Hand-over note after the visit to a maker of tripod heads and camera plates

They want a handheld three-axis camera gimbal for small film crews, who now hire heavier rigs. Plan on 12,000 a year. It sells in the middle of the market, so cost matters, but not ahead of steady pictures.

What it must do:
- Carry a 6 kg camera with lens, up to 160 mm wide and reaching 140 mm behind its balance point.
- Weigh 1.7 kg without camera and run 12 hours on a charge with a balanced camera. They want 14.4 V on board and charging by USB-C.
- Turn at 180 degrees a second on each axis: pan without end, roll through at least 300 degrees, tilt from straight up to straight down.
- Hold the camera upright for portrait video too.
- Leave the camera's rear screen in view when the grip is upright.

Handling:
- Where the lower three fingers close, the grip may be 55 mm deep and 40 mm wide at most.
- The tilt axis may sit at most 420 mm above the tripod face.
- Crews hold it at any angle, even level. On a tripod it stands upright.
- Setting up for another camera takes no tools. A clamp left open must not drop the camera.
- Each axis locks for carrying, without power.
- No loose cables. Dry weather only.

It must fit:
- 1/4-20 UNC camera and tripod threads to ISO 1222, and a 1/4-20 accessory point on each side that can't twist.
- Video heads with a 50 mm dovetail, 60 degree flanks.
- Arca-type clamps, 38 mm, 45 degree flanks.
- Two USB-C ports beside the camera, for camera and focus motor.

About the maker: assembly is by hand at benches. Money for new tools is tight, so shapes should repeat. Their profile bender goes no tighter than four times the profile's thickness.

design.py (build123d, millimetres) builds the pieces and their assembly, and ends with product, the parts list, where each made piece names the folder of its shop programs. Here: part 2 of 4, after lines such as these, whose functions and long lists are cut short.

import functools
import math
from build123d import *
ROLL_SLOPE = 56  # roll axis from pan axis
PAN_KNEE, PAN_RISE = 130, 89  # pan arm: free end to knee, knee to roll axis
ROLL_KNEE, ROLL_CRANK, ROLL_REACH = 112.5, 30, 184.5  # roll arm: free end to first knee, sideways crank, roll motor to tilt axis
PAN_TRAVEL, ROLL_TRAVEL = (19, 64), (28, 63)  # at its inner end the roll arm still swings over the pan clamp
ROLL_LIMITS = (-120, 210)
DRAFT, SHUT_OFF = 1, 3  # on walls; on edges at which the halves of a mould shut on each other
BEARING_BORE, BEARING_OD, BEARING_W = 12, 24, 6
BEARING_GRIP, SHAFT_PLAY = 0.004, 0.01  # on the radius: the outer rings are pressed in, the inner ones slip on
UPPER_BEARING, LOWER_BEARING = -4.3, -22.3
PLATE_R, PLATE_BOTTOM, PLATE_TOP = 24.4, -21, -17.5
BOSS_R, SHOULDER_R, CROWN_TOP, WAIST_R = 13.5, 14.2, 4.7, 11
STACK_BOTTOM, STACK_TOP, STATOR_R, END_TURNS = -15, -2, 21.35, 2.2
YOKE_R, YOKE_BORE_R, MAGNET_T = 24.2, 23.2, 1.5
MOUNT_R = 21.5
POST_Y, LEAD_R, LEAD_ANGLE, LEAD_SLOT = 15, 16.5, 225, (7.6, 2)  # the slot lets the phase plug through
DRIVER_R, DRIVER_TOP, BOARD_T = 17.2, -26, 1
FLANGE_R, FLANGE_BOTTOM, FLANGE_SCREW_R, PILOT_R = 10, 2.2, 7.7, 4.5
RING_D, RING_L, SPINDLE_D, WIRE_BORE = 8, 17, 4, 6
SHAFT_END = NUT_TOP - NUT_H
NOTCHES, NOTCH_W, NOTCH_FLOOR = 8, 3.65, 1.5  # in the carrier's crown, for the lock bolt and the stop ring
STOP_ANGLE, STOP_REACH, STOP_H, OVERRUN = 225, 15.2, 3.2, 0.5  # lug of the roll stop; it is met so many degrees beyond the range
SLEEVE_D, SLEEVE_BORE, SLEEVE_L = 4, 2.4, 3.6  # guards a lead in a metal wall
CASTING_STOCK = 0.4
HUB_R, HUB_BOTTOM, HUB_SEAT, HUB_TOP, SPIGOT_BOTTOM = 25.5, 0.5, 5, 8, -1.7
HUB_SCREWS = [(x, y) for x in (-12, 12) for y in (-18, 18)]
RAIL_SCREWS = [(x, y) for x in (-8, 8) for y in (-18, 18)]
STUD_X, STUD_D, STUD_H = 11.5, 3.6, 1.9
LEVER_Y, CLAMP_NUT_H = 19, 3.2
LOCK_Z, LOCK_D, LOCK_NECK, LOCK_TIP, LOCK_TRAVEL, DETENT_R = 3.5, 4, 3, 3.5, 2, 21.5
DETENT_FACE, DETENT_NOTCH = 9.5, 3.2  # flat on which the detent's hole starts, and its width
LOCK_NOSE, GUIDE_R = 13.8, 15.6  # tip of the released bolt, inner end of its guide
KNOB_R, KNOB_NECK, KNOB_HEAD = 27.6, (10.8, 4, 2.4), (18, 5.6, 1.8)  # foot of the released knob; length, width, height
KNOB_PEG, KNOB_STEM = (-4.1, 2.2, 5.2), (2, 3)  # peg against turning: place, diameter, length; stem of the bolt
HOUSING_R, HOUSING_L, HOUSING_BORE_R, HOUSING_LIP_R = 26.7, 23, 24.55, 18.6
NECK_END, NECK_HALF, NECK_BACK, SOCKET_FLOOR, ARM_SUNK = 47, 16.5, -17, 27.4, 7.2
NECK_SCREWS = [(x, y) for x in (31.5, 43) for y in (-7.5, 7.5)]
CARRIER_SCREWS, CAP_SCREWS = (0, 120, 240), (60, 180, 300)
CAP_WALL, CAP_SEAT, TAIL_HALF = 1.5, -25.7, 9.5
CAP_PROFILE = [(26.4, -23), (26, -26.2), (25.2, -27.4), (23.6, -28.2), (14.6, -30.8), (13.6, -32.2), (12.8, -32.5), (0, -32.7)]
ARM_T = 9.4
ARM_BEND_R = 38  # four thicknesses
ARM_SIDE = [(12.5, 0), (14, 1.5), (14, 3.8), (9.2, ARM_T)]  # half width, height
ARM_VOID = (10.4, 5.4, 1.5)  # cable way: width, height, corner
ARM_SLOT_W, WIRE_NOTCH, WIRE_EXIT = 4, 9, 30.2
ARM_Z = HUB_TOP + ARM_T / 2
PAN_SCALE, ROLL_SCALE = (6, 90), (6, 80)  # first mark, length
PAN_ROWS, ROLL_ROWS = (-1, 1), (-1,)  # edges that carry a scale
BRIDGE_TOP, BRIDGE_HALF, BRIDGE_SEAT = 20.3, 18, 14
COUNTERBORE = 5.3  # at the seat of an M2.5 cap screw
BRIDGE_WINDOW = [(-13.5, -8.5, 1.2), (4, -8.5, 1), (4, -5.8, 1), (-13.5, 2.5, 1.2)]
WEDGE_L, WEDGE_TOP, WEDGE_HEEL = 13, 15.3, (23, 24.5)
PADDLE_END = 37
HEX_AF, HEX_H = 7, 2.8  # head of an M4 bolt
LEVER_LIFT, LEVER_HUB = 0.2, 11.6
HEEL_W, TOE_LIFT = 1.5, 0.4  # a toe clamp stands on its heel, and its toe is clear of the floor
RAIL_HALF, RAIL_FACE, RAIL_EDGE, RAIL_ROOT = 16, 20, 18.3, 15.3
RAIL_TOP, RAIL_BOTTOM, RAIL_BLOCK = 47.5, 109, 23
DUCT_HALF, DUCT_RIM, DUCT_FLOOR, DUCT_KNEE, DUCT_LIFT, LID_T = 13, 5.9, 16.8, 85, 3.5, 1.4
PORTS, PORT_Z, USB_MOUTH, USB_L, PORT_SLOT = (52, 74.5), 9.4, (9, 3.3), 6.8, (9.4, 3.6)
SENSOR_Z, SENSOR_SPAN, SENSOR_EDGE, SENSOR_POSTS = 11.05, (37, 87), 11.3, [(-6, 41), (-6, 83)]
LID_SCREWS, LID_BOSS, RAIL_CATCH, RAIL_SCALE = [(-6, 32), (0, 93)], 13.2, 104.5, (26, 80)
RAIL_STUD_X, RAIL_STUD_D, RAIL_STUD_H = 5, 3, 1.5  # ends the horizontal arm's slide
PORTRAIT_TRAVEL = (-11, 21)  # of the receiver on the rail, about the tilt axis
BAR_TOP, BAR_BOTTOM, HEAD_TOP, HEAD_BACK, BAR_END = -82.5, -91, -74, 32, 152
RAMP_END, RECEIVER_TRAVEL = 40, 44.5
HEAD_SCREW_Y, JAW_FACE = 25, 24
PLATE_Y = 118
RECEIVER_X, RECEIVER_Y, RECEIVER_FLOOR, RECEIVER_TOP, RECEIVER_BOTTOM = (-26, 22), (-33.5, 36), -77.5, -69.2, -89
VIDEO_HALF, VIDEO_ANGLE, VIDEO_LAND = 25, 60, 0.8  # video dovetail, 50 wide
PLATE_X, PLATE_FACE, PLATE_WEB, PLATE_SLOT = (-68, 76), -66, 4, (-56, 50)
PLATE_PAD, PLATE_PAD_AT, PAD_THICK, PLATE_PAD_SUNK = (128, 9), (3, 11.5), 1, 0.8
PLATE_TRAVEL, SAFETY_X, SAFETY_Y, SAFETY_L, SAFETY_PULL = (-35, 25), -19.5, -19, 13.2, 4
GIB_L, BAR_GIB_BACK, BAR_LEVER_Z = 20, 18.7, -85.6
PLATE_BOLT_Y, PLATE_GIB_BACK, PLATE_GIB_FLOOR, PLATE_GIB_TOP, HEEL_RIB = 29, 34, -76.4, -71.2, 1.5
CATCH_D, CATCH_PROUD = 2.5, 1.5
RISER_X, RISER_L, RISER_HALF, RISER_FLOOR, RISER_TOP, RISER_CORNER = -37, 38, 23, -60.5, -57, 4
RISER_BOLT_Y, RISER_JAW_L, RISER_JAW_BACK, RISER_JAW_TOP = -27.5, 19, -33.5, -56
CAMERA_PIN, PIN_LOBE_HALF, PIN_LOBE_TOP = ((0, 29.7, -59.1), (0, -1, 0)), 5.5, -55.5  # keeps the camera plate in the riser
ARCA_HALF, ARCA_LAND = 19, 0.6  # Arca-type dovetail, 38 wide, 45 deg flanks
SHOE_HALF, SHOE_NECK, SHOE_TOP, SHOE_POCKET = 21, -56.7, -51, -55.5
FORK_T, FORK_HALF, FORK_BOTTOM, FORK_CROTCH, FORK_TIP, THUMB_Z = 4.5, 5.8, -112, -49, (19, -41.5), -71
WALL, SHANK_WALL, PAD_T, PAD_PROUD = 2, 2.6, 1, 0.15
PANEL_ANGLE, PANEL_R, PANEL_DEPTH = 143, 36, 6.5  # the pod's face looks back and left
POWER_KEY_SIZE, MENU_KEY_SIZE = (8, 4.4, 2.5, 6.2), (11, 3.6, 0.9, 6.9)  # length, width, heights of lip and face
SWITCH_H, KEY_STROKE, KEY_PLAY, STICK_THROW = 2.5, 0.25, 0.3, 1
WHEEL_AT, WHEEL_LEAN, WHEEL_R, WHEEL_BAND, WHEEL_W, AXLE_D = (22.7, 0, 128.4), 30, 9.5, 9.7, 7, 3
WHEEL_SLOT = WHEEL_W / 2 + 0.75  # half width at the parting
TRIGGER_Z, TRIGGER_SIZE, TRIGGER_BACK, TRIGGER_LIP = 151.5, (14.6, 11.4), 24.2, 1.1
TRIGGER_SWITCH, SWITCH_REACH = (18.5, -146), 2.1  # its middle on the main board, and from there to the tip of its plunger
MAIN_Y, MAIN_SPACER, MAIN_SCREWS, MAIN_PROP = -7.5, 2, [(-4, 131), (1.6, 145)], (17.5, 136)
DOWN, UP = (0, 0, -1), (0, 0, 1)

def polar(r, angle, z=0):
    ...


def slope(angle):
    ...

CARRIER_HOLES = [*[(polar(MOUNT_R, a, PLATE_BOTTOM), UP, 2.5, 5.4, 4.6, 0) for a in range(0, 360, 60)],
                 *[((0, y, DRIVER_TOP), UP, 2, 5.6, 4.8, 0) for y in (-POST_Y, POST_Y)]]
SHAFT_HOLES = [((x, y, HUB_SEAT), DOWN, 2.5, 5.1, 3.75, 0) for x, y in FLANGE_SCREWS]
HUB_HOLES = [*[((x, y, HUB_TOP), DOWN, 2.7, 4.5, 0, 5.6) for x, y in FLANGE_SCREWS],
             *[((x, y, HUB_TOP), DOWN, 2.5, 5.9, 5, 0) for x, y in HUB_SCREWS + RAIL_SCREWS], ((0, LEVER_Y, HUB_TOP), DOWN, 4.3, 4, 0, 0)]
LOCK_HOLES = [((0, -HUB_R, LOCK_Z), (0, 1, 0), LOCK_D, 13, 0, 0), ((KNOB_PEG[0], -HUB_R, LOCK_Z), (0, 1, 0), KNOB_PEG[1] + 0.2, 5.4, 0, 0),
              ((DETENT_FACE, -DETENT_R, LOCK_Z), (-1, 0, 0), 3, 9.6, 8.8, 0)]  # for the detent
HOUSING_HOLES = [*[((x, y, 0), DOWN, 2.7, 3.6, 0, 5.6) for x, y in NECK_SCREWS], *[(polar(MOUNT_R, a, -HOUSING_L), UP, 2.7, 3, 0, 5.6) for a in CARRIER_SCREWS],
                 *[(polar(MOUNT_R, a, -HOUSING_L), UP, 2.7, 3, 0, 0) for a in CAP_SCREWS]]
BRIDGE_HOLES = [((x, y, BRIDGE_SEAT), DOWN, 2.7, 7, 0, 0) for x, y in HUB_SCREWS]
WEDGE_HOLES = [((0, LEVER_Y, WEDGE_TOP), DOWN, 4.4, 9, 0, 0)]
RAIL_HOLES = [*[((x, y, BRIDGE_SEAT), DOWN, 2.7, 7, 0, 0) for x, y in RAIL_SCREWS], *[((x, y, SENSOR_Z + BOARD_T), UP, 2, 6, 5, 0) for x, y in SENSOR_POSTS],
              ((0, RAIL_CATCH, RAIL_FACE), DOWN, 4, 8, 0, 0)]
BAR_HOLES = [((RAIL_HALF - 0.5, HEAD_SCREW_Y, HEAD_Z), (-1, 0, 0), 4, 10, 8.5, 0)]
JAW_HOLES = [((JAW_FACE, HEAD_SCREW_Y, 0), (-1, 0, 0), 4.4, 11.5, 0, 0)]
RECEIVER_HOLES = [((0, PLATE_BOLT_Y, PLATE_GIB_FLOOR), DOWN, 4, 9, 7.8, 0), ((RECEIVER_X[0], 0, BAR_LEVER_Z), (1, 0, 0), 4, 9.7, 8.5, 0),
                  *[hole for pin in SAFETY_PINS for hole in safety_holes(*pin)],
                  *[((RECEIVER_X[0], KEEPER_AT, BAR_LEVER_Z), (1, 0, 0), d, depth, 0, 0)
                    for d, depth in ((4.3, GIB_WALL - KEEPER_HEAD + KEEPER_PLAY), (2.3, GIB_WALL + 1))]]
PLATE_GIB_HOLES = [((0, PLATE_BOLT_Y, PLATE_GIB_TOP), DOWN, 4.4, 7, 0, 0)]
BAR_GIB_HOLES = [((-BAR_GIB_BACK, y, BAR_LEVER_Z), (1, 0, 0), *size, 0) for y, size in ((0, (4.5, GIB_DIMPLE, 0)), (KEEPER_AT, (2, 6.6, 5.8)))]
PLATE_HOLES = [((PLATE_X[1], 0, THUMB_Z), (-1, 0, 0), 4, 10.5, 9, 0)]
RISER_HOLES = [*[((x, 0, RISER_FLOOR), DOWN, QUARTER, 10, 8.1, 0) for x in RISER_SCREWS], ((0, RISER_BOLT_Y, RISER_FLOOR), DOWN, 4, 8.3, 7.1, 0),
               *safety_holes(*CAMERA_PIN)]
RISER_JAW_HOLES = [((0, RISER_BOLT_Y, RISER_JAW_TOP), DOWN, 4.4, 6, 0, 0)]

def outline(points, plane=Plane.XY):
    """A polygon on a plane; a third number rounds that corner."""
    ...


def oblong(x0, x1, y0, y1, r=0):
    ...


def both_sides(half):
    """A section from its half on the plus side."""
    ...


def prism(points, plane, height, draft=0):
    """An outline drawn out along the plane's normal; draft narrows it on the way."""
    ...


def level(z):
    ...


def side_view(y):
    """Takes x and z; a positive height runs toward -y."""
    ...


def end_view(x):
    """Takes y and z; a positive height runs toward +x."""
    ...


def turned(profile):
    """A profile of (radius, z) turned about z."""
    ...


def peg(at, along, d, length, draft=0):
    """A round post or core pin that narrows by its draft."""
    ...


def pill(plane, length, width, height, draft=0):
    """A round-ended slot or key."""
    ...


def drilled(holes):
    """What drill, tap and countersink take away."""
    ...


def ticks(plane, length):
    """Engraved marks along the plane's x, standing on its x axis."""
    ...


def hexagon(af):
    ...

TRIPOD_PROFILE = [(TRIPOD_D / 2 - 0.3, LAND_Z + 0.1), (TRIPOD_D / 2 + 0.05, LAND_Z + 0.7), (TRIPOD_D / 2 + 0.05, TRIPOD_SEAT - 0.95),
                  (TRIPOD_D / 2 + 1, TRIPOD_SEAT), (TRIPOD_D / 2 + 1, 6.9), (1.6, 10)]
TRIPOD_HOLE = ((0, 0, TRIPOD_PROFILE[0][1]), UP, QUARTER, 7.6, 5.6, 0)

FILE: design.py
def make_tripod_socket():
    """1/4-20 UNC tripod thread to ISO 1222; knurled and pressed into the spine; blind, so that no screw reaches the cells."""
    with BuildPart() as socket:
        add(turned([(0, TRIPOD_PROFILE[0][1]), *TRIPOD_PROFILE, (0, TRIPOD_PROFILE[-1][1])]))
        add(drilled([TRIPOD_HOLE]), mode=Mode.SUBTRACT)
    return socket.part


# ======================================================================== grip: controls, each along its own z
def make_trigger():
    w, h = (v / 2 for v in TRIGGER_SIZE)
    with BuildPart() as trigger:
        add(prism(oblong(-w, w, -h, h, 1.8), Plane.XY, 9, DRAFT))
        add(prism([(-h - 1, 8.2), (-3.6, 8.2, 1.2), (0.5, 5.2, 6), (h + 1, 4.2), (h + 1, 10), (-h - 1, 10)], end_view(-9), 18),
            mode=Mode.SUBTRACT)  # finger scoop
        add(prism(oblong(-w + 1, w - 1, -h - 1.3, h + 1.3, 1), Plane.XY, -TRIGGER_LIP))  # lips behind the wall
        add(prism(oblong(-w + 2.1, w - 2.1, -h + 1.7, h - 1.7, 0.8), level(-TRIGGER_LIP), 8.2, DRAFT).cut(
            prism([(-h, 6.2), (-3.6, 6.2), (0.3, 3.5), (h, 2.6), (h, 10), (-h, 10)], end_view(-9), 18)), mode=Mode.SUBTRACT)
        x, z = TRIGGER_SWITCH
        add(peg((MAIN_Y + BOARD_T + 1.3, -z - TRIGGER_Z, -TRIGGER_LIP), DOWN, 2.1, TRIGGER_BACK - x - SWITCH_REACH, DRAFT))  # presses the switch
    return trigger.part


def make_wheel():
    w, rim, shoulder = WHEEL_W / 2, WHEEL_R - 2.1, 0.15 - WHEEL_SLOT
    with BuildPart() as wheel:
        add(turned([(0, shoulder - 2.3), (AXLE_D / 2 - 0.03, shoulder - 2.3), (AXLE_D / 2, shoulder), (2.2, shoulder), (2.3, -0.8), (rim - 0.1, -0.8), (rim, -w),
                    (WHEEL_R - 0.7, -w), (WHEEL_R - 0.1, -w + 0.8),
                    (WHEEL_R, 0), (WHEEL_R - 0.1, w - 0.8), (WHEEL_R - 0.7, w), (rim, w), (rim - 0.1, 0.8), (2.3, 0.8), (2.2, w + 0.8), (0, w + 0.8)]))
        add(prism(hexagon(1.94), level(w + 0.8), 3))  # slips into the encoder and drives it
        flute = Pos(WHEEL_R + 0.1, 0, 0) * turned([(0, -w), (0.68, -w), (0.6, 0), (0.68, w), (0, w)])
        with PolarLocations(0, 30):
            add(flute, mode=Mode.SUBTRACT)
        add(turned([(rim, -0.8), (WHEEL_BAND - 0.1, -0.8), (WHEEL_BAND, 0), (WHEEL_BAND - 0.1, 0.8), (rim, 0.8)]))  # smooth band round the middle
    return wheel.part


def panel_key(proud):
    stem, lip = SWITCH_H - PANEL_DEPTH, -WALL - KEY_PLAY
    with BuildPart() as key:
        add(turned([(0, stem), (1.2, stem), (1.25, -1.2), (1.6, -1.2), (1.7, -3.2), (3.8, -3.2), (3.8, lip), (3, lip), (2.9, proud - 0.5),
                    (2.3, proud), (0, proud + 0.15)]))
    return key.part


def make_record_key():
    return panel_key(2.6)


def make_mode_key():
    return panel_key(1)


STICK_CAP = [(1, 0), (5.9, 0), (5.9, 0.9), (2.1, 1.9), (2.1, 3.4), (4, 4.4), (4, 5.2), (3.4, 5.8), (0, 5.4)]


def make_stick_cap():
    with BuildPart() as cap:
        add(turned([*STICK_CAP, (0, 3), (1, 3)]))
    return cap.part


def side_key(length, width, lip, face):
    """z = 0 on its switch; lip and face: heights of the retaining lip and of the top."""
    with BuildPart() as key:
        add(pill(level(lip), length, width, face - lip, 2))
        add(prism(oblong(-3, 3, -width / 2 - 1, width / 2 + 1, 0.8), level(lip), -0.9))
        if lip > 1:
            add(peg((0, 0, lip - 0.9), DOWN, 2.6, lip - 0.9, 2))
    return key.part


def make_power_key():
    return side_key(*POWER_KEY_SIZE)


def make_menu_key():
    with BuildPart() as key:
        add(side_key(*MENU_KEY_SIZE))
        add(peg((0, -4, -1.2), (0, 1, 0), 15, 8).fuse(prism(oblong(-8, 8, -4, 4), level(-1), 3)), mode=Mode.INTERSECT)  # arched like a jog dial
    return key.part


# ======================================================================== motor
def carrier_profile(stock=0.0, lean=0.0):
    """Half section; as cast it has stock and draft on boss and bores."""
    seat, top_seat, low_seat = BEARING_OD / 2 - BEARING_GRIP - stock, UPPER_BEARING + stock, LOWER_BEARING + BEARING_W - stock
    boss, shoulder, edge = BOSS_R + stock, STACK_BOTTOM + stock, 0.3 * (not stock)
    return [(seat + edge, LOWER_BEARING), (SHOULDER_R - 0.1, LOWER_BEARING), (SHOULDER_R, PLATE_BOTTOM), (PLATE_R, PLATE_BOTTOM), (PLATE_R - 0.06, PLATE_TOP),
            (SHOULDER_R + 0.1, PLATE_TOP), (SHOULDER_R, shoulder), (boss + lean, shoulder),
            (boss, CROWN_TOP - edge), (boss - edge - 0.01, CROWN_TOP), (seat + edge + 0.01, CROWN_TOP), (seat, CROWN_TOP - edge - 0.01),
            (seat - lean, top_seat), (WAIST_R - stock, top_seat),
            (WAIST_R - stock - lean, low_seat), (seat - lean, low_seat), (seat, LOWER_BEARING + edge + 0.01)]


def carrier_body(stock=0.0, lean=0.0):
    lead = Plane(polar(LEAD_R, LEAD_ANGLE, PLATE_BOTTOM), x_dir=polar(1, LEAD_ANGLE + 90), z_dir=UP)
    with BuildPart() as carrier:
        add(turned(carrier_profile(stock, lean)))
        add([peg((0, y, PLATE_BOTTOM), DOWN, 4.8, PLATE_BOTTOM - DRIVER_TOP, 2) for y in (-POST_Y, POST_Y)])
        notch = prism(both_sides([(NOTCH_W / 2, NOTCH_FLOOR), (NOTCH_W / 2 + 0.06, CROWN_TOP + 1)]), end_view(9), 6)
        with PolarLocations(0, NOTCHES):
            add(notch, mode=Mode.SUBTRACT)
        add([peg(lead.origin, UP, SLEEVE_D + 0.15, PLATE_TOP - PLATE_BOTTOM, DRAFT), pill(lead, *LEAD_SLOT, PLATE_TOP - PLATE_BOTTOM, DRAFT)],
            mode=Mode.SUBTRACT)  # phase leads
    return carrier.part


def make_stator_carrier():
    """Carries the stator outside and both bearings inside."""
    with BuildPart() as carrier:
        add(carrier_body())
        add(drilled(CARRIER_HOLES), mode=Mode.SUBTRACT)
    return carrier.part


def stop_ring_outline():
    """Four tabs lie in every other notch of the crown; one goes on as the lug, whose sides meet the lock bolt flat."""
    half, meets = NOTCH_W / 2 - 0.05, (360 - ROLL_LIMITS[1] + ROLL_LIMITS[0]) / 2 - OVERRUN
    side = [tuple(Vector(s, -LOCK_TIP / 2).rotate(Axis.Z, meets))[:2] for s in (LOCK_NOSE + 0.1, STOP_REACH)]
    with BuildSketch() as ring:
        Circle(BEARING_OD / 2 - 0.05)
        Rectangle(*[2 * (LOCK_NOSE - LOCK_TRAVEL - 0.1)] * 2, rotation=45, mode=Mode.INTERSECT)  # flats clear the locked bolt
        with PolarLocations(BOSS_R - 1.6, NOTCHES // 2):
            Rectangle(3, 2 * half)
        add(outline([(BOSS_R - 1, half), *side, *[(x, -y) for x, y in reversed(side)], (BOSS_R - 1, -half)]))
        Circle(FLANGE_R + 0.2, mode=Mode.SUBTRACT)
    return ring.sketch


def make_stop_ring():
    """End stop of the roll axis; it lies on the upper bearing and shares a blow among four notches."""
    with BuildPart() as ring:
        extrude(stop_ring_outline(), STOP_H)
    return ring.part


SHAFT_R, SHAFT_SHOULDER = BEARING_BORE / 2 - SHAFT_PLAY, UPPER_BEARING + BEARING_W
SHAFT_OUTSIDE = [(SHAFT_R - 0.5, SHAFT_END), (SHAFT_R, SHAFT_END + 0.5), (SHAFT_R, SHAFT_SHOULDER), (7.4, SHAFT_SHOULDER),
                 (7.4, FLANGE_BOTTOM), (FLANGE_R, FLANGE_BOTTOM), (FLANGE_R, HUB_SEAT), (PILOT_R - 0.01, HUB_SEAT), (PILOT_R - 0.01, HUB_TOP - 0.6),
                 (PILOT_R - 0.31, HUB_TOP - 0.3)]
RING_BORE = RING_D + 0.05


def make_shaft():
    """Hollow for the wires, with a seat for a slip ring; M12 x 0.75 for the nut."""
    floor = SHAFT_END + RING_L + 0.3
    with BuildPart() as shaft:
        add(turned([*SHAFT_OUTSIDE, (WIRE_BORE / 2 + 0.6, HUB_TOP - 0.3), (WIRE_BORE / 2, HUB_TOP - 0.9), (WIRE_BORE / 2, floor + 0.6), (RING_BORE / 2, floor),
                    (RING_BORE / 2, SHAFT_END)]))
        add(drilled(SHAFT_HOLES), mode=Mode.SUBTRACT)
    return shaft.part


def nut_pocket():
    """Holds the left-hand nut of an arm clamp against turning; it breaks through the spigot."""
    with BuildPart() as pocket:
        add(prism([(x, y + LEVER_Y) for x, y in hexagon(HEX_AF + 0.06)], level(HUB_SEAT), HUB_BOTTOM - HUB_SEAT, -0.5))
        add(prism(oblong(-4.2, 4.2, GUIDE_R - 0.2, HUB_R), level(HUB_BOTTOM), SPIGOT_BOTTOM - HUB_BOTTOM - 1, -2))
    return pocket.part


def detent_notch():
    """Cast in the rim, so that drill and tap start on a square face."""
    return pill(Plane((DETENT_FACE, -DETENT_R - 2, LOCK_Z), x_dir=(0, 1, 0), z_dir=(1, 0, 0)), DETENT_NOTCH + 4, DETENT_NOTCH, 8, -DRAFT)


def hub_body(stock=0.0):
    """stock: on spigot, shaft seat and pilot bore."""
    spigot, pilot, lean = YOKE_BORE_R - 0.02 + stock, PILOT_R - stock, 0.15 * stock
    with BuildPart() as hub:
        add(turned([(pilot + lean, HUB_SEAT - stock), (FLANGE_R, HUB_SEAT - stock), (FLANGE_R + 0.2, HUB_SEAT + 0.4), (20.6, HUB_SEAT + 0.4),
                    (21.3, HUB_SEAT - 0.3), (21.6, SPIGOT_BOTTOM),
                    (spigot - 0.3, SPIGOT_BOTTOM), (spigot, SPIGOT_BOTTOM + 0.3), (spigot + lean, HUB_BOTTOM), (HUB_R, HUB_BOTTOM),
                    (HUB_R - 0.12, HUB_TOP - 0.6), (HUB_R - 0.7, HUB_TOP), (pilot, HUB_TOP)]))
        reach = HUB_SEAT - 0.3
        add([peg((*spot, HUB_SEAT + 0.5), DOWN, 6, reach, 2) for spot in HUB_SCREWS + RAIL_SCREWS])
        add(prism([(-7, GUIDE_R), (7, GUIDE_R), (7, 21), (0, 22), (-7, 21)], level(HUB_SEAT + 0.5), -reach + 0.5, 2))  # round the clamp's nut
        add(nut_pocket(), mode=Mode.SUBTRACT)
        guide = [(-6.6, -21.6), (0, -22.3), (10, -20.5), (10, -18.6), (3.8, -GUIDE_R, 1), (-3.8, -GUIDE_R, 1), (-6.6, -18.6)]  # for the lock bolt
        add(prism(guide, level(HUB_SEAT + 0.5), -(HUB_SEAT - 0.1), 2))
        add([peg((x, 0, HUB_TOP), UP, STUD_D, STUD_H, 2) for x in (-STUD_X, STUD_X)])  # end the arm's slide
        add(detent_notch(), mode=Mode.SUBTRACT)
    return hub.part


def make_rotor_hub():
    with BuildPart() as hub:
        add(hub_body())
        add(drilled(HUB_HOLES + LOCK_HOLES), mode=Mode.SUBTRACT)
    return hub.part


def bolt_profile():
    """Along the hub's radius, drawn released: tip, land, neck with two detents, land, stem for the knob."""
    r, neck, tip = LOCK_D / 2 - 0.05, LOCK_NECK / 2, LOCK_TIP / 2
    start, end = DETENT_R - 1.5, DETENT_R + 1.5 + LOCK_TRAVEL
    detents = [p for s in (DETENT_R, DETENT_R + LOCK_TRAVEL) for p in ((neck, s - 0.55), (neck - 0.25, s - 0.2), (neck - 0.25, s + 0.2), (neck, s + 0.55))]
    shoulder, stem, stem_end = LOCK_NOSE + LOCK_TRAVEL, KNOB_STEM[0] / 2, KNOB_R + KNOB_STEM[1]
    return [(tip - 0.2, LOCK_NOSE), (tip, LOCK_NOSE + 0.2), (tip, shoulder), (r, shoulder), (r, start), (neck, start), *detents, (neck, end),
            (r, end), (r, KNOB_R), (stem, KNOB_R), (stem, stem_end - 0.3), (stem - 0.3, stem_end)]


def make_lock_bolt():
    """Hardened. On the roll motor its released tip also meets the lug of the stop ring."""
    profile = bolt_profile()
    with BuildPart() as bolt:
        add(turned([(0, profile[0][1]), *profile, (0, profile[-1][1])]))
    return bolt.part


def make_lock_knob():
    """Its head stands on a neck, so that finger and thumb get under its ends to unlock."""
    neck = KNOB_NECK[2]
    with BuildPart() as knob:
        add(pill(level(neck), *KNOB_NECK[:2], -neck, DRAFT))
        add(pill(level(neck), *KNOB_HEAD, 6))
        fillet(knob.faces().sort_by(Axis.Z)[-1].edges(), 0.7)
        add(peg((KNOB_PEG[0], 0, 0), DOWN, *KNOB_PEG[1:], 0.5))
        add(peg((0, 0, 0), UP, KNOB_STEM[0] + 0.04, KNOB_STEM[1] + 0.1), mode=Mode.SUBTRACT)
    return knob.part


def arm_section(play=0.0, lift=0.0):
    """Across an arm, about its middle."""
    return both_sides([(w + play, h - ARM_T / 2 + lift - play * (h < 2)) for w, h in ARM_SIDE])


def arm_socket(length, stock=0.0):
    """The room that the slide leaves for an arm's end. The arm bears on its upper face, which is cast with a wedge of stock and milled."""
    top = ARM_T / 2 - ARM_SUNK
    with BuildPart() as socket:
        loft([outline([(y, z - (z > top - 0.1) * stock * (1 - s / (NECK_END - SOCKET_FLOOR))) for y, z in arm_section(0.05 + s * slope(0.8), -ARM_SUNK)],
                      end_view(SOCKET_FLOOR + s)) for s in (0, length)], ruled=True)
    return socket.part


SOCKET_STOCK = 0.3


def housing_casting(stock=0.0):
    r = HOUSING_R
    plan = [(12, 23), (22, NECK_HALF, 18), (NECK_END, NECK_HALF, 1), (NECK_END, -NECK_HALF, 1), (22, -NECK_HALF, 18), (12, -23)]
    with BuildPart() as neck:
        add(prism(plan, level(NECK_BACK), -NECK_BACK, DRAFT))
        add(prism(both_sides([(26, NECK_BACK), (26, -16.5), (11.4, 0)]), end_view(10), 40), mode=Mode.INTERSECT)
    with BuildPart() as housing:
        add(turned([(0, -HOUSING_L), (r - 0.1, -HOUSING_L), (r, NECK_BACK), (r - 0.27, -1.6), (r - 1, 0), (0, 0)]))
        add(neck.part)
        ridge = Pos(r - 3.6, 0, 0) * turned([(0, -HOUSING_L), (4.4, -HOUSING_L), (4.5, NECK_BACK), (4.25, -3), (2.4, -0.4), (0, -0.4)])
        add([Rot(0, 0, a) * ridge for a in CAP_SCREWS])
        add(turned([(0, 1), (HOUSING_BORE_R + 0.38, 1), (HOUSING_BORE_R, PLATE_BOTTOM), (HOUSING_LIP_R + 0.05, PLATE_BOTTOM), (HOUSING_LIP_R, -HOUSING_L),
                    (0, -HOUSING_L)]), mode=Mode.SUBTRACT)
        add(arm_socket(NECK_END - SOCKET_FLOOR + 1, stock), mode=Mode.SUBTRACT)
        add(prism(oblong(SOCKET_FLOOR + 0.2, 44.5, -7.5, 7.5, 1.5), level(NECK_BACK), 2.6, 3), mode=Mode.SUBTRACT)  # cable trough
        add(prism(oblong(SOCKET_FLOOR + 0.4, 39, -3.5, 3.5, 1.5), level(NECK_BACK), 6, 3), mode=Mode.SUBTRACT)
    return housing.part


def make_motor_housing():
    with BuildPart() as housing:
        add(housing_casting())
        add(drilled(HOUSING_HOLES), mode=Mode.SUBTRACT)
    return housing.part


def cap_form(t):
    """Dome and tail of the cap, t under the skin; a room runs past the open side."""
    dome = [(r - t * (i < 3) - 0.3 * t * (2 < i < 7), z + t * (0, 0.3, 0.6, 1, 1, 1, 1, 1)[i]) for i, (r, z) in enumerate(CAP_PROFILE)]
    half, end, past = TAIL_HALF - t, NECK_END - 0.6 - t, 0.5 * bool(t)
    with BuildPart() as tail:
        add(prism([(14, half + 7), (26, half, 9), (end, half, 3.2 - t), (end, -half, 3.2 - t), (26, -half, 9), (14, -half - 7)], level(NECK_BACK + past),
                  -13, 2))
        add(prism([(12, -10), (12, -29 + t), (21, -28.6 + t), (48, -19.2 + t), (48, -10)], side_view(20), 40), mode=Mode.INTERSECT)
        add(peg((0, 0, -HOUSING_L + past), UP, 2 * HOUSING_R + 0.4 - 2 * past, 10), mode=Mode.SUBTRACT)
    with BuildPart() as form:
        add(turned([(0, -HOUSING_L + past), (dome[0][0], -HOUSING_L + past), *dome[1:]]))
        add(tail.part)
    return form.part


def make_motor_cap():
    spots = [polar(MOUNT_R, a, -HOUSING_L) for a in CAP_SCREWS]
    with BuildPart() as cap:
        add(cap_form(0))
        add(cap_form(CAP_WALL).cut(*[peg(spot, DOWN, 7.2, 8, -DRAFT) for spot in spots]), mode=Mode.SUBTRACT)
        add([peg((x, y, -31), UP, 5.1, 31 + CAP_SEAT, DRAFT) for x, y, _ in spots], mode=Mode.SUBTRACT)
        add([peg(spot, DOWN, 2.8, 3) for spot in spots], mode=Mode.SUBTRACT)
    return cap.part


# ======================================================================== bent arms and their clamps
ROLL_BENDS = (ROLL_SLOPE, 90 - ROLL_SLOPE)
CRANK_RISE = ROLL_CRANK * slope(ROLL_SLOPE)
PAN_LEGS = (PAN_KNEE, PAN_RISE - SOCKET_FLOOR)
ROLL_LEGS = (ROLL_KNEE, math.hypot(ROLL_CRANK, CRANK_RISE), ROLL_REACH - ARM_Z - CRANK_RISE - SOCKET_FLOOR)
ROLL_ON_ARM = Pos(-PAN_KNEE, 0, 0) * Rot(0, ROLL_SLOPE, 0) * Pos(-PAN_RISE, 0, ARM_SUNK)  # where each arm carries its motor
TILT_ON_ARM = Pos(-ROLL_KNEE - ROLL_CRANK + ARM_SUNK, 0, ROLL_REACH - ARM_Z) * Rot(0, 90, 0)
SCALE_EDGE = ARM_SIDE[-1][0] - 0.5


def spot(frame, *point):
    return tuple((frame * Pos(*point)).position)


def way(frame, *vector):
    return tuple((frame * Pos(*vector)).position - frame.position)


def arm_holes(motor):
    return [(spot(motor, x, y, ARM_T / 2 - ARM_SUNK), way(motor, *DOWN), 2.5, ARM_T + 1.9, ARM_T + 1, 0) for x, y in NECK_SCREWS]


def stop_slot(travel):
    """Centres of the slot in which the hub's two studs run, from the free end."""
    play = (ARM_SLOT_W - STUD_D) / 2
    return travel[0] - STUD_X + play, travel[1] + STUD_X - play


def bent_arm(legs, bends, motor, travel, scale, rows):
    """A hollow eight-sided section from its free end along -x, bent up; the slot under it lets the cable in."""
    corners, heading = [Vector(0, 0, 0)], 0
    for leg, bend in zip(legs, (*bends, 0)):
        corners.append(corners[-1] + Vector(-math.cos(math.radians(heading)), 0, math.sin(math.radians(heading))) * leg)
        heading += bend
    w, h, r = ARM_VOID
    first, last = stop_slot(travel)
    with BuildPart() as arm:
        with BuildLine() as path:
            FilletPolyline(*corners, radius=ARM_BEND_R)
        sweep(outline(arm_section(), Plane.YZ), path.line)
        sweep(outline(oblong(-w / 2, w / 2, -h / 2, h / 2, r), Plane.YZ), path.line, mode=Mode.SUBTRACT)
        add(pill(Plane((-(first + last) / 2, 0, -ARM_T / 2)), last - first + ARM_SLOT_W, ARM_SLOT_W, ARM_T / 2), mode=Mode.SUBTRACT)
        add(motor * pill(Plane((SOCKET_FLOOR, 0, -ARM_SUNK)), 2 * WIRE_NOTCH + ARM_SLOT_W, ARM_SLOT_W, -ARM_T),
            mode=Mode.SUBTRACT)  # lets the cable out
        add(drilled(arm_holes(motor)), mode=Mode.SUBTRACT)
        if 1 in rows:
            add(ticks(Plane((-scale[0], SCALE_EDGE, ARM_T / 2), x_dir=(-1, 0, 0), z_dir=UP), scale[1]), mode=Mode.SUBTRACT)
        add(ticks(Plane((-scale[0] - scale[1], -SCALE_EDGE, ARM_T / 2)), scale[1]), mode=Mode.SUBTRACT)
    return arm.part


def make_pan_arm():
    return bent_arm(PAN_LEGS, (ROLL_SLOPE,), ROLL_ON_ARM, PAN_TRAVEL, PAN_SCALE, PAN_ROWS)


def make_roll_arm():
    return bent_arm(ROLL_LEGS, ROLL_BENDS, TILT_ON_ARM, ROLL_TRAVEL, ROLL_SCALE, ROLL_ROWS)


def make_arm_plug():
    w, h, r = ARM_VOID
    with BuildPart() as plug:
        add(prism(arm_section(), Plane.XY, 1.2, 5))
        add(prism(oblong(-w / 2 + 0.05, w / 2 - 0.05, -h / 2 + 0.05, h / 2 - 0.05, r), Plane.XY, -2))
        add(prism(oblong(-w / 2 + 1.1, w / 2 - 1.1, -h / 2 + 1.1, h / 2 - 1.1, 0.6), level(-2), 2, DRAFT), mode=Mode.SUBTRACT)
    return plug.part


def bridge_tunnel(length):
    """The arm bears on its right flank; the wedge presses it there."""
    (wide, low), (narrow, high) = ARM_SIDE[2:]
    run = (wide - narrow) / (high - low)
    foot = -wide - 0.2 - (low + 1) * slope(SHUT_OFF)
    right = [(foot, HUB_TOP - 1), (-wide - 0.2, HUB_TOP + low - 0.2 / run), (-narrow + 0.3 * run, HUB_TOP + high + 0.3)]
    return prism([*right, *[(-y + 0.15, z) for y, z in reversed(right)]], end_view(-length / 2), length)


def counterbores(spots):
    """Cast, for the heads of the hub's screws."""
    return [peg((*p, BRIDGE_SEAT), UP, COUNTERBORE, BRIDGE_TOP - BRIDGE_SEAT + 1, -1.5) for p in spots]


def bridge_casting():
    high = BRIDGE_TOP - HUB_TOP
    with BuildPart() as bridge:
        add(turned([(0, HUB_TOP), (HUB_R - 0.3, HUB_TOP), (HUB_R - 0.5, HUB_TOP + 4), (18.5, BRIDGE_TOP), (0, BRIDGE_TOP)]))
        add(prism(oblong(-BRIDGE_HALF - 1.5, BRIDGE_HALF + 1.5, -30, 30), level(HUB_TOP), high, 3), mode=Mode.INTERSECT)
        add(prism(oblong(-BRIDGE_HALF - 1.5, BRIDGE_HALF + 1.5, -17, 17, 3), level(HUB_TOP), high, 3))
        add([Pos(*p) * turned([(0, HUB_TOP), (3.95, HUB_TOP), (3.75, BRIDGE_TOP - 0.4), (3.4, BRIDGE_TOP), (0, BRIDGE_TOP)]) for p in HUB_SCREWS])
        add(bridge_tunnel(60), mode=Mode.SUBTRACT)
        add(prism(oblong(-WEDGE_L / 2 - 0.5, WEDGE_L / 2 + 0.5, 10.6, 30, 1), level(BRIDGE_TOP), -high, DRAFT), mode=Mode.SUBTRACT)  # room for wedge and lever
        for turn in (0, 180):
            add(Rot(0, 0, turn) * prism(BRIDGE_WINDOW, level(BRIDGE_TOP), -3, 5), mode=Mode.SUBTRACT)
        add(prism(oblong(-6.5, 6.5, -21.8, -16.6, 1.5), level(HUB_TOP), 5, 4), mode=Mode.SUBTRACT)  # cored
        add(counterbores(HUB_SCREWS), mode=Mode.SUBTRACT)
    return bridge.part


def make_arm_bridge():
    with BuildPart() as bridge:
        add(bridge_casting())
        add(drilled(BRIDGE_HOLES), mode=Mode.SUBTRACT)
    return bridge.part


def wedge_section():
    """Toe on the arm's flank, heel on the hub."""
    (wide, low), (narrow, high) = ARM_SIDE[2:]
    on_flank = lambda z: (wide - (wide - narrow) * (z - HUB_TOP - low) / (high - low), z)
    foot, (heel, back) = on_flank(HUB_TOP + low - 0.35), WEDGE_HEEL
    return [on_flank(WEDGE_TOP - 0.7), foot, (foot[0], HUB_TOP + 0.6), (heel, HUB_TOP + 0.6), (heel, HUB_TOP), (back, HUB_TOP), (back, WEDGE_TOP),
            (on_flank(WEDGE_TOP - 0.7)[0], WEDGE_TOP)]

def sawn(section, plane, length, holes=()):
    """A length of extruded section, centred on its plane, with its holes."""
    with BuildPart() as piece:
        extrude(outline(section, plane), length / 2, both=True)
        if holes:
            add(drilled(holes), mode=Mode.SUBTRACT)
    return piece.part


def make_arm_wedge():
    return sawn(wedge_section(), Plane.YZ, WEDGE_L, WEDGE_HOLES)


PADDLE_H = BRIDGE_TOP - WEDGE_TOP


def double_hexagon():
    """Takes a bolt's head in twelve places, so that the lever is set to the closed clamp; above it a window."""
    return [*[Rot(0, 0, a) * prism(hexagon(HEX_AF + 0.06), Plane.XY, HEX_H) for a in (0, 30)], peg((0, 0, HEX_H), UP, HEX_AF - 2, 5, 2)]


def make_paddle_lever():
    """z = 0 on the wedge."""
    plan = [(0, 0), (1, 5.3), (-7, 9, 8), (-PADDLE_END, 7.2, 1), (-PADDLE_END, 4, 1), (-7, 4.1, 3), (-4, 0)]
    with BuildPart() as lever:
        add(prism(plan, level(PADDLE_H), -11, DRAFT))
        add(prism([(8, LEVER_LIFT), (8, 6), (-40, 6), (-40, -5.6), (-20, -5.6, 2), (-15, LEVER_LIFT, 2)], side_view(10), 20), mode=Mode.INTERSECT)
        add(peg((0, 0, PADDLE_H), DOWN, 11.4, PADDLE_H - LEVER_LIFT, 2))
        add(double_hexagon(), mode=Mode.SUBTRACT)
    return lever.part


SHORT_LEVER = (6.5, 23.5, 8.6, 3.4)  # height of the hub; the arm's length, width, thickness
SMALL_LEVER_SIZE, BLADE = (4.6, 31, 2.3), (24, 9.6)  # height of the hub, the arm's length and thickness; its blade's start and depth


def make_short_lever():
    """z = 0 under the bolt's head; the arm points along -x."""
    high, length, width, thick = SHORT_LEVER
    with BuildPart() as lever:
        add(peg((0, 0, high), DOWN, LEVER_HUB, high - LEVER_LIFT, 2))
        add(prism(oblong(-length, 0, -width / 2, width / 2, 1.5), level(high), -thick, 4))
        add(double_hexagon(), mode=Mode.SUBTRACT)
    return lever.part


def make_small_lever():
    """Lies flat under the camera and swings outward; a blade hangs from its end for the finger."""
    (high, length, thick), (start, deep) = SMALL_LEVER_SIZE, BLADE
    with BuildPart() as lever:
        add(prism([(0, 4), (-length, -2.4, 1.2), (-length, -5.6, 1.2), (-15, -3.4), (0, -4)], level(high), -deep, DRAFT))
        add(prism([(1, high - thick), (1, high), (-40, high), (-40, high - deep), (-start - 0.6, high - deep, 1.5), (-start, high - thick, 0.8)],
                  side_view(10), 20), mode=Mode.INTERSECT)
        add(peg((0, 0, high), DOWN, LEVER_HUB, high - LEVER_LIFT, 2))
        add(double_hexagon(), mode=Mode.SUBTRACT)
    return lever.part


# ======================================================================== camera side
FLANK = RAIL_EDGE - RAIL_HALF  # a 45 deg flank lies at half width = z - FLANK


def under_lid(lift=0):
    """The plane on which the lid lies, seen from the front: along the arm, height."""
    return [(0, DUCT_RIM + lift), (DUCT_KNEE, DUCT_RIM + lift), (RAIL_BOTTOM + 6, DUCT_RIM + DUCT_LIFT * 1.25 + lift)]


def port_planes(x):
    return [Plane((x, s, PORT_Z), x_dir=(0, 1, 0), z_dir=(1, 0, 0)) for s in PORTS]


RAIL_TICKS = Plane((DUCT_HALF - 0.04, sum(RAIL_SCALE), RAIL_ROOT - 0.7), x_dir=(0, -1, 0), z_dir=(1, 0, 0))


def pin_groove(start, end, edge):
    """The receiver's safety pin runs here from start to end, in the dovetail's rear edge."""
    return prism(oblong(-20, RECEIVER_X[0] + SAFETY_L + 0.3, start - CATCH_D / 2, end + CATCH_D / 2), level(edge), 2, -2)


def vertical_arm_casting():
    """In the tilt hub's frame: y runs down the arm, z toward the camera."""
    plan = [(-RAIL_HALF, -RAIL_TOP, 9), (RAIL_HALF, -RAIL_TOP, 9), (RAIL_HALF, RAIL_BOTTOM, 2.5), (-RAIL_HALF, RAIL_BOTTOM, 2.5)]
    pocket = [(4.2, -19.5, 2), (4.2, -13, 2), (11.1, -13, 2), (11.1, 13, 2), (4.2, 13, 2), (4.2, 24.5, 2), (11.1, 24.5, 2), (11.1, 100.5, 4)]
    stud = STUD_D / 2 + 0.1
    with BuildPart() as arm:
        add(prism(plan, level(RAIL_EDGE), RAIL_ROOT - RAIL_EDGE, DRAFT))
        add(prism(both_sides([(RAIL_ROOT - FLANK, RAIL_ROOT), (RAIL_HALF + 1, RAIL_EDGE + 1)]), side_view(120), 180), mode=Mode.INTERSECT)
        add(prism(plan, level(RAIL_EDGE), RAIL_FACE - RAIL_EDGE, 3))
        add(prism(oblong(-DUCT_HALF, DUCT_HALF, -RAIL_BLOCK, RAIL_BLOCK, 2), level(RAIL_ROOT), HUB_TOP - RAIL_ROOT, 0.6))  # the dovetail runs on over it
        add(prism(oblong(-DUCT_HALF, DUCT_HALF, 18, RAIL_BOTTOM - 0.1, 2), level(RAIL_ROOT), DUCT_RIM - RAIL_ROOT, 0.6))
        add(prism([(0, 0), *under_lid(), (RAIL_BOTTOM + 6, 0)], end_view(-20), 40), mode=Mode.SUBTRACT)
        add(peg((0, 0, 0), UP, 2 * HUB_R + 1.4, HUB_TOP, DRAFT), mode=Mode.SUBTRACT)
        add(prism(both_sides(pocket), level(DUCT_RIM), DUCT_FLOOR - DUCT_RIM, DRAFT), mode=Mode.SUBTRACT)  # room for board and wires
        add(prism(oblong(0, SENSOR_EDGE + 0.3, SENSOR_SPAN[0] - 1, SENSOR_SPAN[1] + 1, 1), level(DUCT_RIM), DUCT_FLOOR - DUCT_RIM, DRAFT), mode=Mode.SUBTRACT)
        add(prism(oblong(-RAIL_HALF, RAIL_HALF, -stud, stud), level(HUB_TOP), STUD_H + 0.3, 2), mode=Mode.SUBTRACT)  # the hub's studs clock it
        add(peg((RAIL_STUD_X, RAIL_BLOCK - RAIL_STUD_D / 2, RAIL_FACE), UP, RAIL_STUD_D, RAIL_STUD_H, 2))
        add(pin_groove(*[s + SAFETY_Y for s in PORTRAIT_TRAVEL], RAIL_EDGE), mode=Mode.SUBTRACT)
        add([peg((*p, DUCT_FLOOR), DOWN, 4.8, DUCT_FLOOR - SENSOR_Z - BOARD_T, 2) for p in SENSOR_POSTS])
        add([peg((*p, DUCT_FLOOR), DOWN, 7.6, DUCT_FLOOR - LID_BOSS, 2) for p in LID_SCREWS])
        add([peg((*p, RAIL_FACE), DOWN, 4.8, RAIL_FACE - LID_BOSS - 2, 2) for p in LID_SCREWS], mode=Mode.SUBTRACT)
        add([peg((*p, LID_BOSS), UP, 2.6, 2) for p in LID_SCREWS], mode=Mode.SUBTRACT)
        add(counterbores(RAIL_SCREWS), mode=Mode.SUBTRACT)
    return arm.part


def make_vertical_arm():
    with BuildPart() as arm:
        add(vertical_arm_casting())
        add(drilled(RAIL_HOLES), mode=Mode.SUBTRACT)
        add([pill(plane, *PORT_SLOT, 4) for plane in port_planes(DUCT_HALF - 3)], mode=Mode.SUBTRACT)  # USB-C
        add(ticks(RAIL_TICKS, RAIL_SCALE[1]), mode=Mode.SUBTRACT)
    return arm.part


def make_arm_cover():
    half = DUCT_HALF - 0.1
    with BuildPart() as cover:
        add(prism(oblong(-half, half, 18, RAIL_BOTTOM - 0.2, 2), level(DUCT_RIM + DUCT_LIFT + 1), -8, 0.5))
        add(prism([*under_lid(), *reversed(under_lid(-LID_T))], end_view(-20), 40), mode=Mode.INTERSECT)
        add(peg((0, 0, 0), UP, 2 * HUB_R + 1.6, 10), mode=Mode.SUBTRACT)
        for x, y in LID_SCREWS:
            root = DUCT_RIM + max(y - DUCT_KNEE, 0) * DUCT_LIFT / (RAIL_BOTTOM - DUCT_KNEE)
            add(peg((x, y, root - 0.6), UP, 4.8, LID_BOSS - root + 0.6, DRAFT))
            add(peg((x, y, LID_BOSS), DOWN, 1.8, LID_BOSS - root - 0.3), mode=Mode.SUBTRACT)
        (y0, z0), (y1, z1) = under_lid(-LID_T)[1:]
        end = Plane((0, y0, z0), x_dir=(1, 0, 0), z_dir=(0, z0 - z1, y1 - y0))
        add([prism(oblong(x - 0.6, x + 0.6, 14, 22), end.offset(-0.01), 0.35, 30) for x in range(-8, 9, 4)], mode=Mode.SUBTRACT)  # five flutes
    return cover.part


BAR_EDGE_Z = BAR_TOP - (RAIL_FACE - RAIL_EDGE)  # the bar has the rail's dovetail, so the receiver fits both: landscape and portrait
HOOK_TIP, HOOK_BACK, HEAD_FRONT = RAIL_ROOT + 0.3, -23.5, RAIL_HALF - 0.5


def horizontal_arm_casting():
    def two_ways(points, top, bottom):
        return [prism(points, level(BAR_EDGE_Z), top - BAR_EDGE_Z, DRAFT), prism(points, level(BAR_EDGE_Z), bottom - BAR_EDGE_Z, DRAFT)]

    waist = BAR_EDGE_Z - (RAIL_EDGE - RAIL_ROOT)
    face = RAIL_FACE - CASTING_STOCK - 0.2
    with BuildPart() as bar:
        add(two_ways(oblong(-RAIL_HALF, RAIL_HALF, HEAD_BACK + 0.5, BAR_END, 2), BAR_TOP, BAR_BOTTOM))
        add(prism(both_sides([(DUCT_HALF - 0.15, BAR_BOTTOM), (DUCT_HALF, waist), (RAIL_HALF + 2, BAR_EDGE_Z + 2)]), side_view(160), 140), mode=Mode.INTERSECT)
        add(prism([(BAR_END - 8, BAR_BOTTOM), (BAR_END + 1, BAR_BOTTOM + 4), (BAR_END + 1, BAR_BOTTOM)], end_view(-20), 40), mode=Mode.SUBTRACT)
    with BuildPart() as arm:
        add(two_ways([(HOOK_BACK, HOOK_TIP, 1), (-12.4, HOOK_TIP), (-12.4, face), (HEAD_FRONT + 0.6, face), (HEAD_FRONT + 0.6, HEAD_BACK),
                      (HOOK_BACK, HEAD_BACK, 3)], HEAD_TOP, BAR_BOTTOM))
        add(two_ways(oblong(-12.8, 12.8, HEAD_BACK - 2, RAMP_END), HEAD_TOP, BAR_BOTTOM))
        add(prism([(HEAD_BACK - 0.5, HEAD_TOP), (RAMP_END, BAR_TOP), (RAMP_END + 1, BAR_TOP), (RAMP_END + 1, HEAD_TOP)], end_view(-25), 50), mode=Mode.SUBTRACT)
        add(bar.part)
        for y0, y1 in ((HEAD_BACK + 1, 68), (70.5, 105), (107.5, 142)):  # cored from below
            add(prism(oblong(-10.2, 10.2, y0, y1, 2), level(BAR_BOTTOM), 5.5, 3), mode=Mode.SUBTRACT)
        pin = PLATE_Y + SAFETY_Y
        add(pin_groove(pin - RECEIVER_TRAVEL - CATCH_D / 2, pin, BAR_EDGE_Z), mode=Mode.SUBTRACT)
        add(prism(oblong(-17.5, -2, 24, 29.5, 1.5), level(BAR_BOTTOM), 14, 2), mode=Mode.SUBTRACT)
        for z, depth in ((BAR_BOTTOM, 4.8), (HEAD_TOP, -4.8)):
            add(prism(oblong(3, 13, 22.5, 29.5, 1.5), level(z), depth, 3), mode=Mode.SUBTRACT)
    return arm.part


def make_horizontal_arm():
    slot = [(FLANK - RAIL_FACE, RAIL_FACE), (FLANK - HOOK_TIP + 1, HOOK_TIP - 1), (20, HOOK_TIP - 1), (20, HEAD_BACK + 0.4), (HEAD_FRONT, HEAD_BACK + 0.4),
            (HEAD_FRONT, RAIL_FACE)]
    with BuildPart() as arm:
        add(horizontal_arm_casting())
        add(prism(slot, level(BAR_BOTTOM - 1), 20), mode=Mode.SUBTRACT)
        add(drilled(BAR_HOLES), mode=Mode.SUBTRACT)
    return arm.part


RAIL_JAW = [(HOOK_TIP - FLANK, HOOK_TIP), (JAW_FACE - 1, HOOK_TIP), (JAW_FACE, HOOK_TIP + 1), (JAW_FACE, HEAD_BACK), (HEAD_FRONT, HEAD_BACK),
            (HEAD_FRONT, HEAD_BACK - 2),
            (RAIL_HALF + 0.6, HEAD_BACK - 2), (RAIL_HALF + 0.6, RAIL_EDGE + 0.6)]
THRUST_PLATE, THRUST_HOLE = oblong(-7, 7, -7.8, 6.2, 2), 4.3


def make_rail_jaw():
    return sawn(RAIL_JAW, Plane.XY, HEAD_TOP - BAR_BOTTOM, JAW_HOLES)


def make_thrust_plate():
    with BuildPart() as plate:
        add(prism(THRUST_PLATE, Plane.XY, 1))
        add(peg((0, 0, 0), UP, THRUST_HOLE, 1), mode=Mode.SUBTRACT)
    return plate.part


def video_flank(z, play=0.0):
    return (VIDEO_HALF + play - (z - RECEIVER_FLOOR - VIDEO_LAND) / slope(VIDEO_ANGLE), z)


RECEIVER_SECTION = [(RECEIVER_Y[0], RECEIVER_BOTTOM), (33, RECEIVER_BOTTOM), (33, -80), (RECEIVER_Y[1], -80), (RECEIVER_Y[1], RECEIVER_TOP),
                    video_flank(RECEIVER_TOP, 0.3),
                    video_flank(RECEIVER_FLOOR, 0.3), *[(-y, z) for y, z in (video_flank(RECEIVER_FLOOR), video_flank(RECEIVER_TOP))],
                    (RECEIVER_Y[0], RECEIVER_TOP)]
CHANNEL_HALF, CHANNEL_ROOF, CHANNEL_PLAY = DUCT_HALF + 0.25, RAIL_FACE - FLANK, 0.3
GIB_PLAY, GIB_CORNER, STUD_WAY = 0.3, 2.5, (RAIL_STUD_D + 1, RAIL_STUD_H + 0.3)
GIB_ROOM = GIB_L / 2 + GIB_CORNER


def make_receiver():
    """Takes the long plate above, and slides on the horizontal arm or the vertical rail below."""
    waist = BAR_TOP - (CHANNEL_ROOF - CHANNEL_HALF)
    channel = [(CHANNEL_HALF, RECEIVER_BOTTOM), (CHANNEL_HALF, waist), (CHANNEL_ROOF, BAR_TOP), (-CHANNEL_ROOF - CHANNEL_PLAY, BAR_TOP),
               (-CHANNEL_HALF - CHANNEL_PLAY, waist), (-CHANNEL_HALF - CHANNEL_PLAY, RECEIVER_BOTTOM)]
    with BuildPart() as receiver:
        add(prism(RECEIVER_SECTION, end_view(RECEIVER_X[0]), RECEIVER_X[1] - RECEIVER_X[0]))
        add(prism(channel, side_view(40), 80), mode=Mode.SUBTRACT)
        add(prism(oblong(RAIL_STUD_X - STUD_WAY[0] / 2, RAIL_STUD_X + STUD_WAY[0] / 2, -40, 40), level(BAR_TOP), STUD_WAY[1]),
            mode=Mode.SUBTRACT)  # passes the rail's stud
        add(prism(oblong(-GIB_ROOM, GIB_ROOM, 15, PLATE_GIB_BACK, GIB_CORNER), level(PLATE_GIB_FLOOR), 10), mode=Mode.SUBTRACT)
        add(prism(oblong(-GIB_ROOM, GIB_ROOM, 15, 40), level(PLATE_GIB_FLOOR + HEEL_RIB), 10), mode=Mode.SUBTRACT)
        add(prism(oblong(-BAR_GIB_BACK - GIB_PLAY, -8, -GIB_ROOM, GIB_ROOM, GIB_CORNER), level(BAR_TOP), -8), mode=Mode.SUBTRACT)
        add(drilled(RECEIVER_HOLES), mode=Mode.SUBTRACT)
    return receiver.part


def toe_clamp(flank, floor, toe, back, *top):
    """Section of a jaw that its bolt draws down on a dovetail's flank, from the floor to the toe; its heel stands against a rib."""
    low = floor + TOE_LIFT
    return [flank(toe), flank(low), (back - HEEL_W, low), (back - HEEL_W, floor), (back, floor), *top, (flank(toe)[0], top[-1][1])]


PLATE_GIB = toe_clamp(video_flank, PLATE_GIB_FLOOR, PLATE_GIB_TOP - 0.6, PLATE_GIB_BACK, (PLATE_GIB_BACK, PLATE_GIB_TOP))
BAR_GIB = [(-CHANNEL_HALF, BAR_EDGE_Z - RAIL_HALF + CHANNEL_HALF), (-CHANNEL_HALF, RECEIVER_BOTTOM + 0.2), (-BAR_GIB_BACK, RECEIVER_BOTTOM + 0.2),
           (-BAR_GIB_BACK, BAR_TOP - 0.2),
           (-RAIL_HALF - 0.3, BAR_TOP - 0.2), (-RAIL_HALF - 0.3, BAR_EDGE_Z + 0.3)]


def make_plate_gib():
    return sawn(PLATE_GIB, Plane.YZ, GIB_L, PLATE_GIB_HOLES)


def make_bar_gib():
    return sawn(BAR_GIB, Plane.XZ, GIB_L, BAR_GIB_HOLES)


def safety_grooves():
    """The safety pin runs in one of them, whichever way round the plate is set in."""
    play = CATCH_D / 2 + 0.05
    groove = prism(oblong(SAFETY_X - PLATE_TRAVEL[1] - play, SAFETY_X - PLATE_TRAVEL[0] + play, 21.4, 27), level(RECEIVER_FLOOR), 3, 2)
    return [groove, Rot(0, 0, 180) * groove]


def plate_pad_planes():
    return [Plane((PLATE_PAD_AT[0], side * PLATE_PAD_AT[1], PLATE_FACE - PLATE_PAD_SUNK)) for side in (-1, 1)]


def long_plate_casting():
    rear, front = PLATE_X
    neck = video_flank(RECEIVER_TOP + 0.3)
    section = both_sides([(VIDEO_HALF + 0.02, RECEIVER_FLOOR), video_flank(RECEIVER_FLOOR + VIDEO_LAND), neck, (neck[0] - 0.1, PLATE_FACE - 0.5),
                          (neck[0] - 0.6, PLATE_FACE)])
    plan = [(rear, 26, 6), (rear, -26, 6), (front - 9, -26), (front, -18, 3), (front, 18, 3), (front - 9, 26)]
    pocket = [(rear + 3.5, 18, 3), (rear + 3.5, -18, 3), (front - 7, -18, 2), (front - 3.5, -14, 2), (front - 3.5, -3.6, 1.5), (front - 13, -3.6, 2),
              (front - 13, 3.6, 2), (front - 3.5, 3.6, 1.5), (front - 3.5, 14, 2), (front - 7, 18, 2)]
    with BuildPart() as plate:
        add(prism(section, end_view(rear), front - rear))
        add(prism(plan, level(RECEIVER_FLOOR), PLATE_FACE - RECEIVER_FLOOR, DRAFT), mode=Mode.INTERSECT)
        add(prism(pocket, level(RECEIVER_FLOOR), PLATE_FACE - PLATE_WEB - RECEIVER_FLOOR, 3), mode=Mode.SUBTRACT)
        add(pill(Plane((sum(PLATE_SLOT) / 2, 0, PLATE_FACE)), PLATE_SLOT[1] - PLATE_SLOT[0] + 7, 7, -PLATE_WEB, 2), mode=Mode.SUBTRACT)
        add(peg((PLATE_SLOT[1], 0, PLATE_FACE), DOWN, 10.5, PLATE_WEB, 2), mode=Mode.SUBTRACT)
        add(peg((rear + 6, 0, PLATE_FACE), DOWN, 3.5, PLATE_WEB, 2), mode=Mode.SUBTRACT)
        add([pill(plane, *PLATE_PAD, PLATE_PAD_SUNK, -3) for plane in plate_pad_planes()], mode=Mode.SUBTRACT)
        add(safety_grooves(), mode=Mode.SUBTRACT)
        horn = [(front - 2, FORK_HALF + 0.2), (front + 0.5, FORK_HALF + 0.2), (front + 1.5, FORK_HALF + 1.5), (front + 1.5, 15, 2), (front - 2, 18.5)]
        add([prism([(x, side * y, *r) for x, y, *r in horn], level(RECEIVER_FLOOR), 4.3, 3) for side in (-1, 1)])  # keep the lens support upright
        y, z = video_flank(-73.6)
        for side in (-1, 1):
            normal = (0, side * math.sin(math.radians(VIDEO_ANGLE)), math.cos(math.radians(VIDEO_ANGLE)))
            add(ticks(Plane((2 + side * 60, side * y, z), x_dir=(-side, 0, 0), z_dir=normal), 120), mode=Mode.SUBTRACT)
    return plate.part


def make_long_plate():
    with BuildPart() as plate:
        add(long_plate_casting())
        add(drilled(PLATE_HOLES), mode=Mode.SUBTRACT)
    return plate.part


def arca_flank(z, play=0.0):
    return (ARCA_HALF + play - (z - RISER_FLOOR - ARCA_LAND), z)


def on_right(points):
    return [(-y, z) for y, z in points]


RISER_RIGHT, RISER_LEFT, SHOE_CLEAR, JAW_ROOM = RISER_JAW_BACK - 2, CAMERA_PIN[0][1], SHOE_HALF + 0.4, RISER_JAW_L / 2 + 0.3
RISER_SECTION = [(RISER_RIGHT, PLATE_FACE), (RISER_LEFT, PLATE_FACE), (RISER_LEFT, PIN_LOBE_TOP), (SHOE_CLEAR, PIN_LOBE_TOP), (SHOE_CLEAR, RISER_TOP),
                 arca_flank(RISER_TOP), arca_flank(RISER_FLOOR), *on_right([arca_flank(RISER_FLOOR, 0.3), arca_flank(RISER_TOP, 0.3)]),
                 (-RISER_HALF, RISER_TOP), (-RISER_HALF, RISER_FLOOR), (RISER_JAW_BACK, RISER_FLOOR), (RISER_JAW_BACK, RISER_FLOOR + HEEL_RIB),
                 (RISER_RIGHT, RISER_FLOOR + HEEL_RIB)]
RISER_PLAN = [(JAW_ROOM, RISER_RIGHT, 2), (JAW_ROOM, -RISER_HALF, 4.2), (RISER_L / 2, -RISER_HALF, RISER_CORNER), (RISER_L / 2, RISER_HALF, RISER_CORNER),
              (PIN_LOBE_HALF, RISER_HALF, 4.2), (PIN_LOBE_HALF, RISER_LEFT, 2)]  # its front half
RISER_JAW = on_right(toe_clamp(arca_flank, RISER_FLOOR, RISER_TOP - 0.7, -RISER_JAW_BACK, (-RISER_JAW_BACK, RISER_JAW_TOP), (SHOE_CLEAR, RISER_JAW_TOP),
                               (SHOE_CLEAR, RISER_TOP - 0.3)))
SHOE_SECTION = both_sides([(ARCA_HALF, RISER_FLOOR), arca_flank(RISER_FLOOR + ARCA_LAND), arca_flank(SHOE_NECK), (SHOE_HALF, SHOE_NECK), (SHOE_HALF, SHOE_TOP)])
SHOE_CORNER, SHOE_PAD, SHOE_PAD_Y, SHOE_SLOT = 4, (31, 9), 12.5, (9, 14)
HEAD_POCKET_D, SHOE_HOLE, KEEPER_SEAT, PIN_SLOT, PAD_SUNK = 18, 6.6, (8.5, 1.7), (5, 2.5), 0.7
SHOE_NOTCH, SHOE_NOTCH_Y, LEAD_IN = 3.2, 17.2, 30  # for the safety pin; the corners push it back as the plate goes in
SHOE_RAMP = [(RISER_L / 2 + s, arca_flank(SHOE_NECK)[0] - s * slope(LEAD_IN)) for s in (0, -7)]


def make_riser():
    """Both lips keep the camera plate down; the jaw lies in a gap of the right one, the safety pin in the left one."""
    with BuildPart() as riser:
        add(sawn(RISER_SECTION, Plane.YZ, RISER_L))
        add(prism(both_sides(RISER_PLAN), level(PLATE_FACE), 12), mode=Mode.INTERSECT)
        add(prism(oblong(-JAW_ROOM, JAW_ROOM, -RISER_HALF - 1, 0), level(RISER_FLOOR), 5), mode=Mode.SUBTRACT)
        add(drilled(RISER_HOLES), mode=Mode.SUBTRACT)
    return riser.part


def make_riser_jaw():
    return sawn(RISER_JAW, Plane.YZ, RISER_JAW_L, RISER_JAW_HOLES)
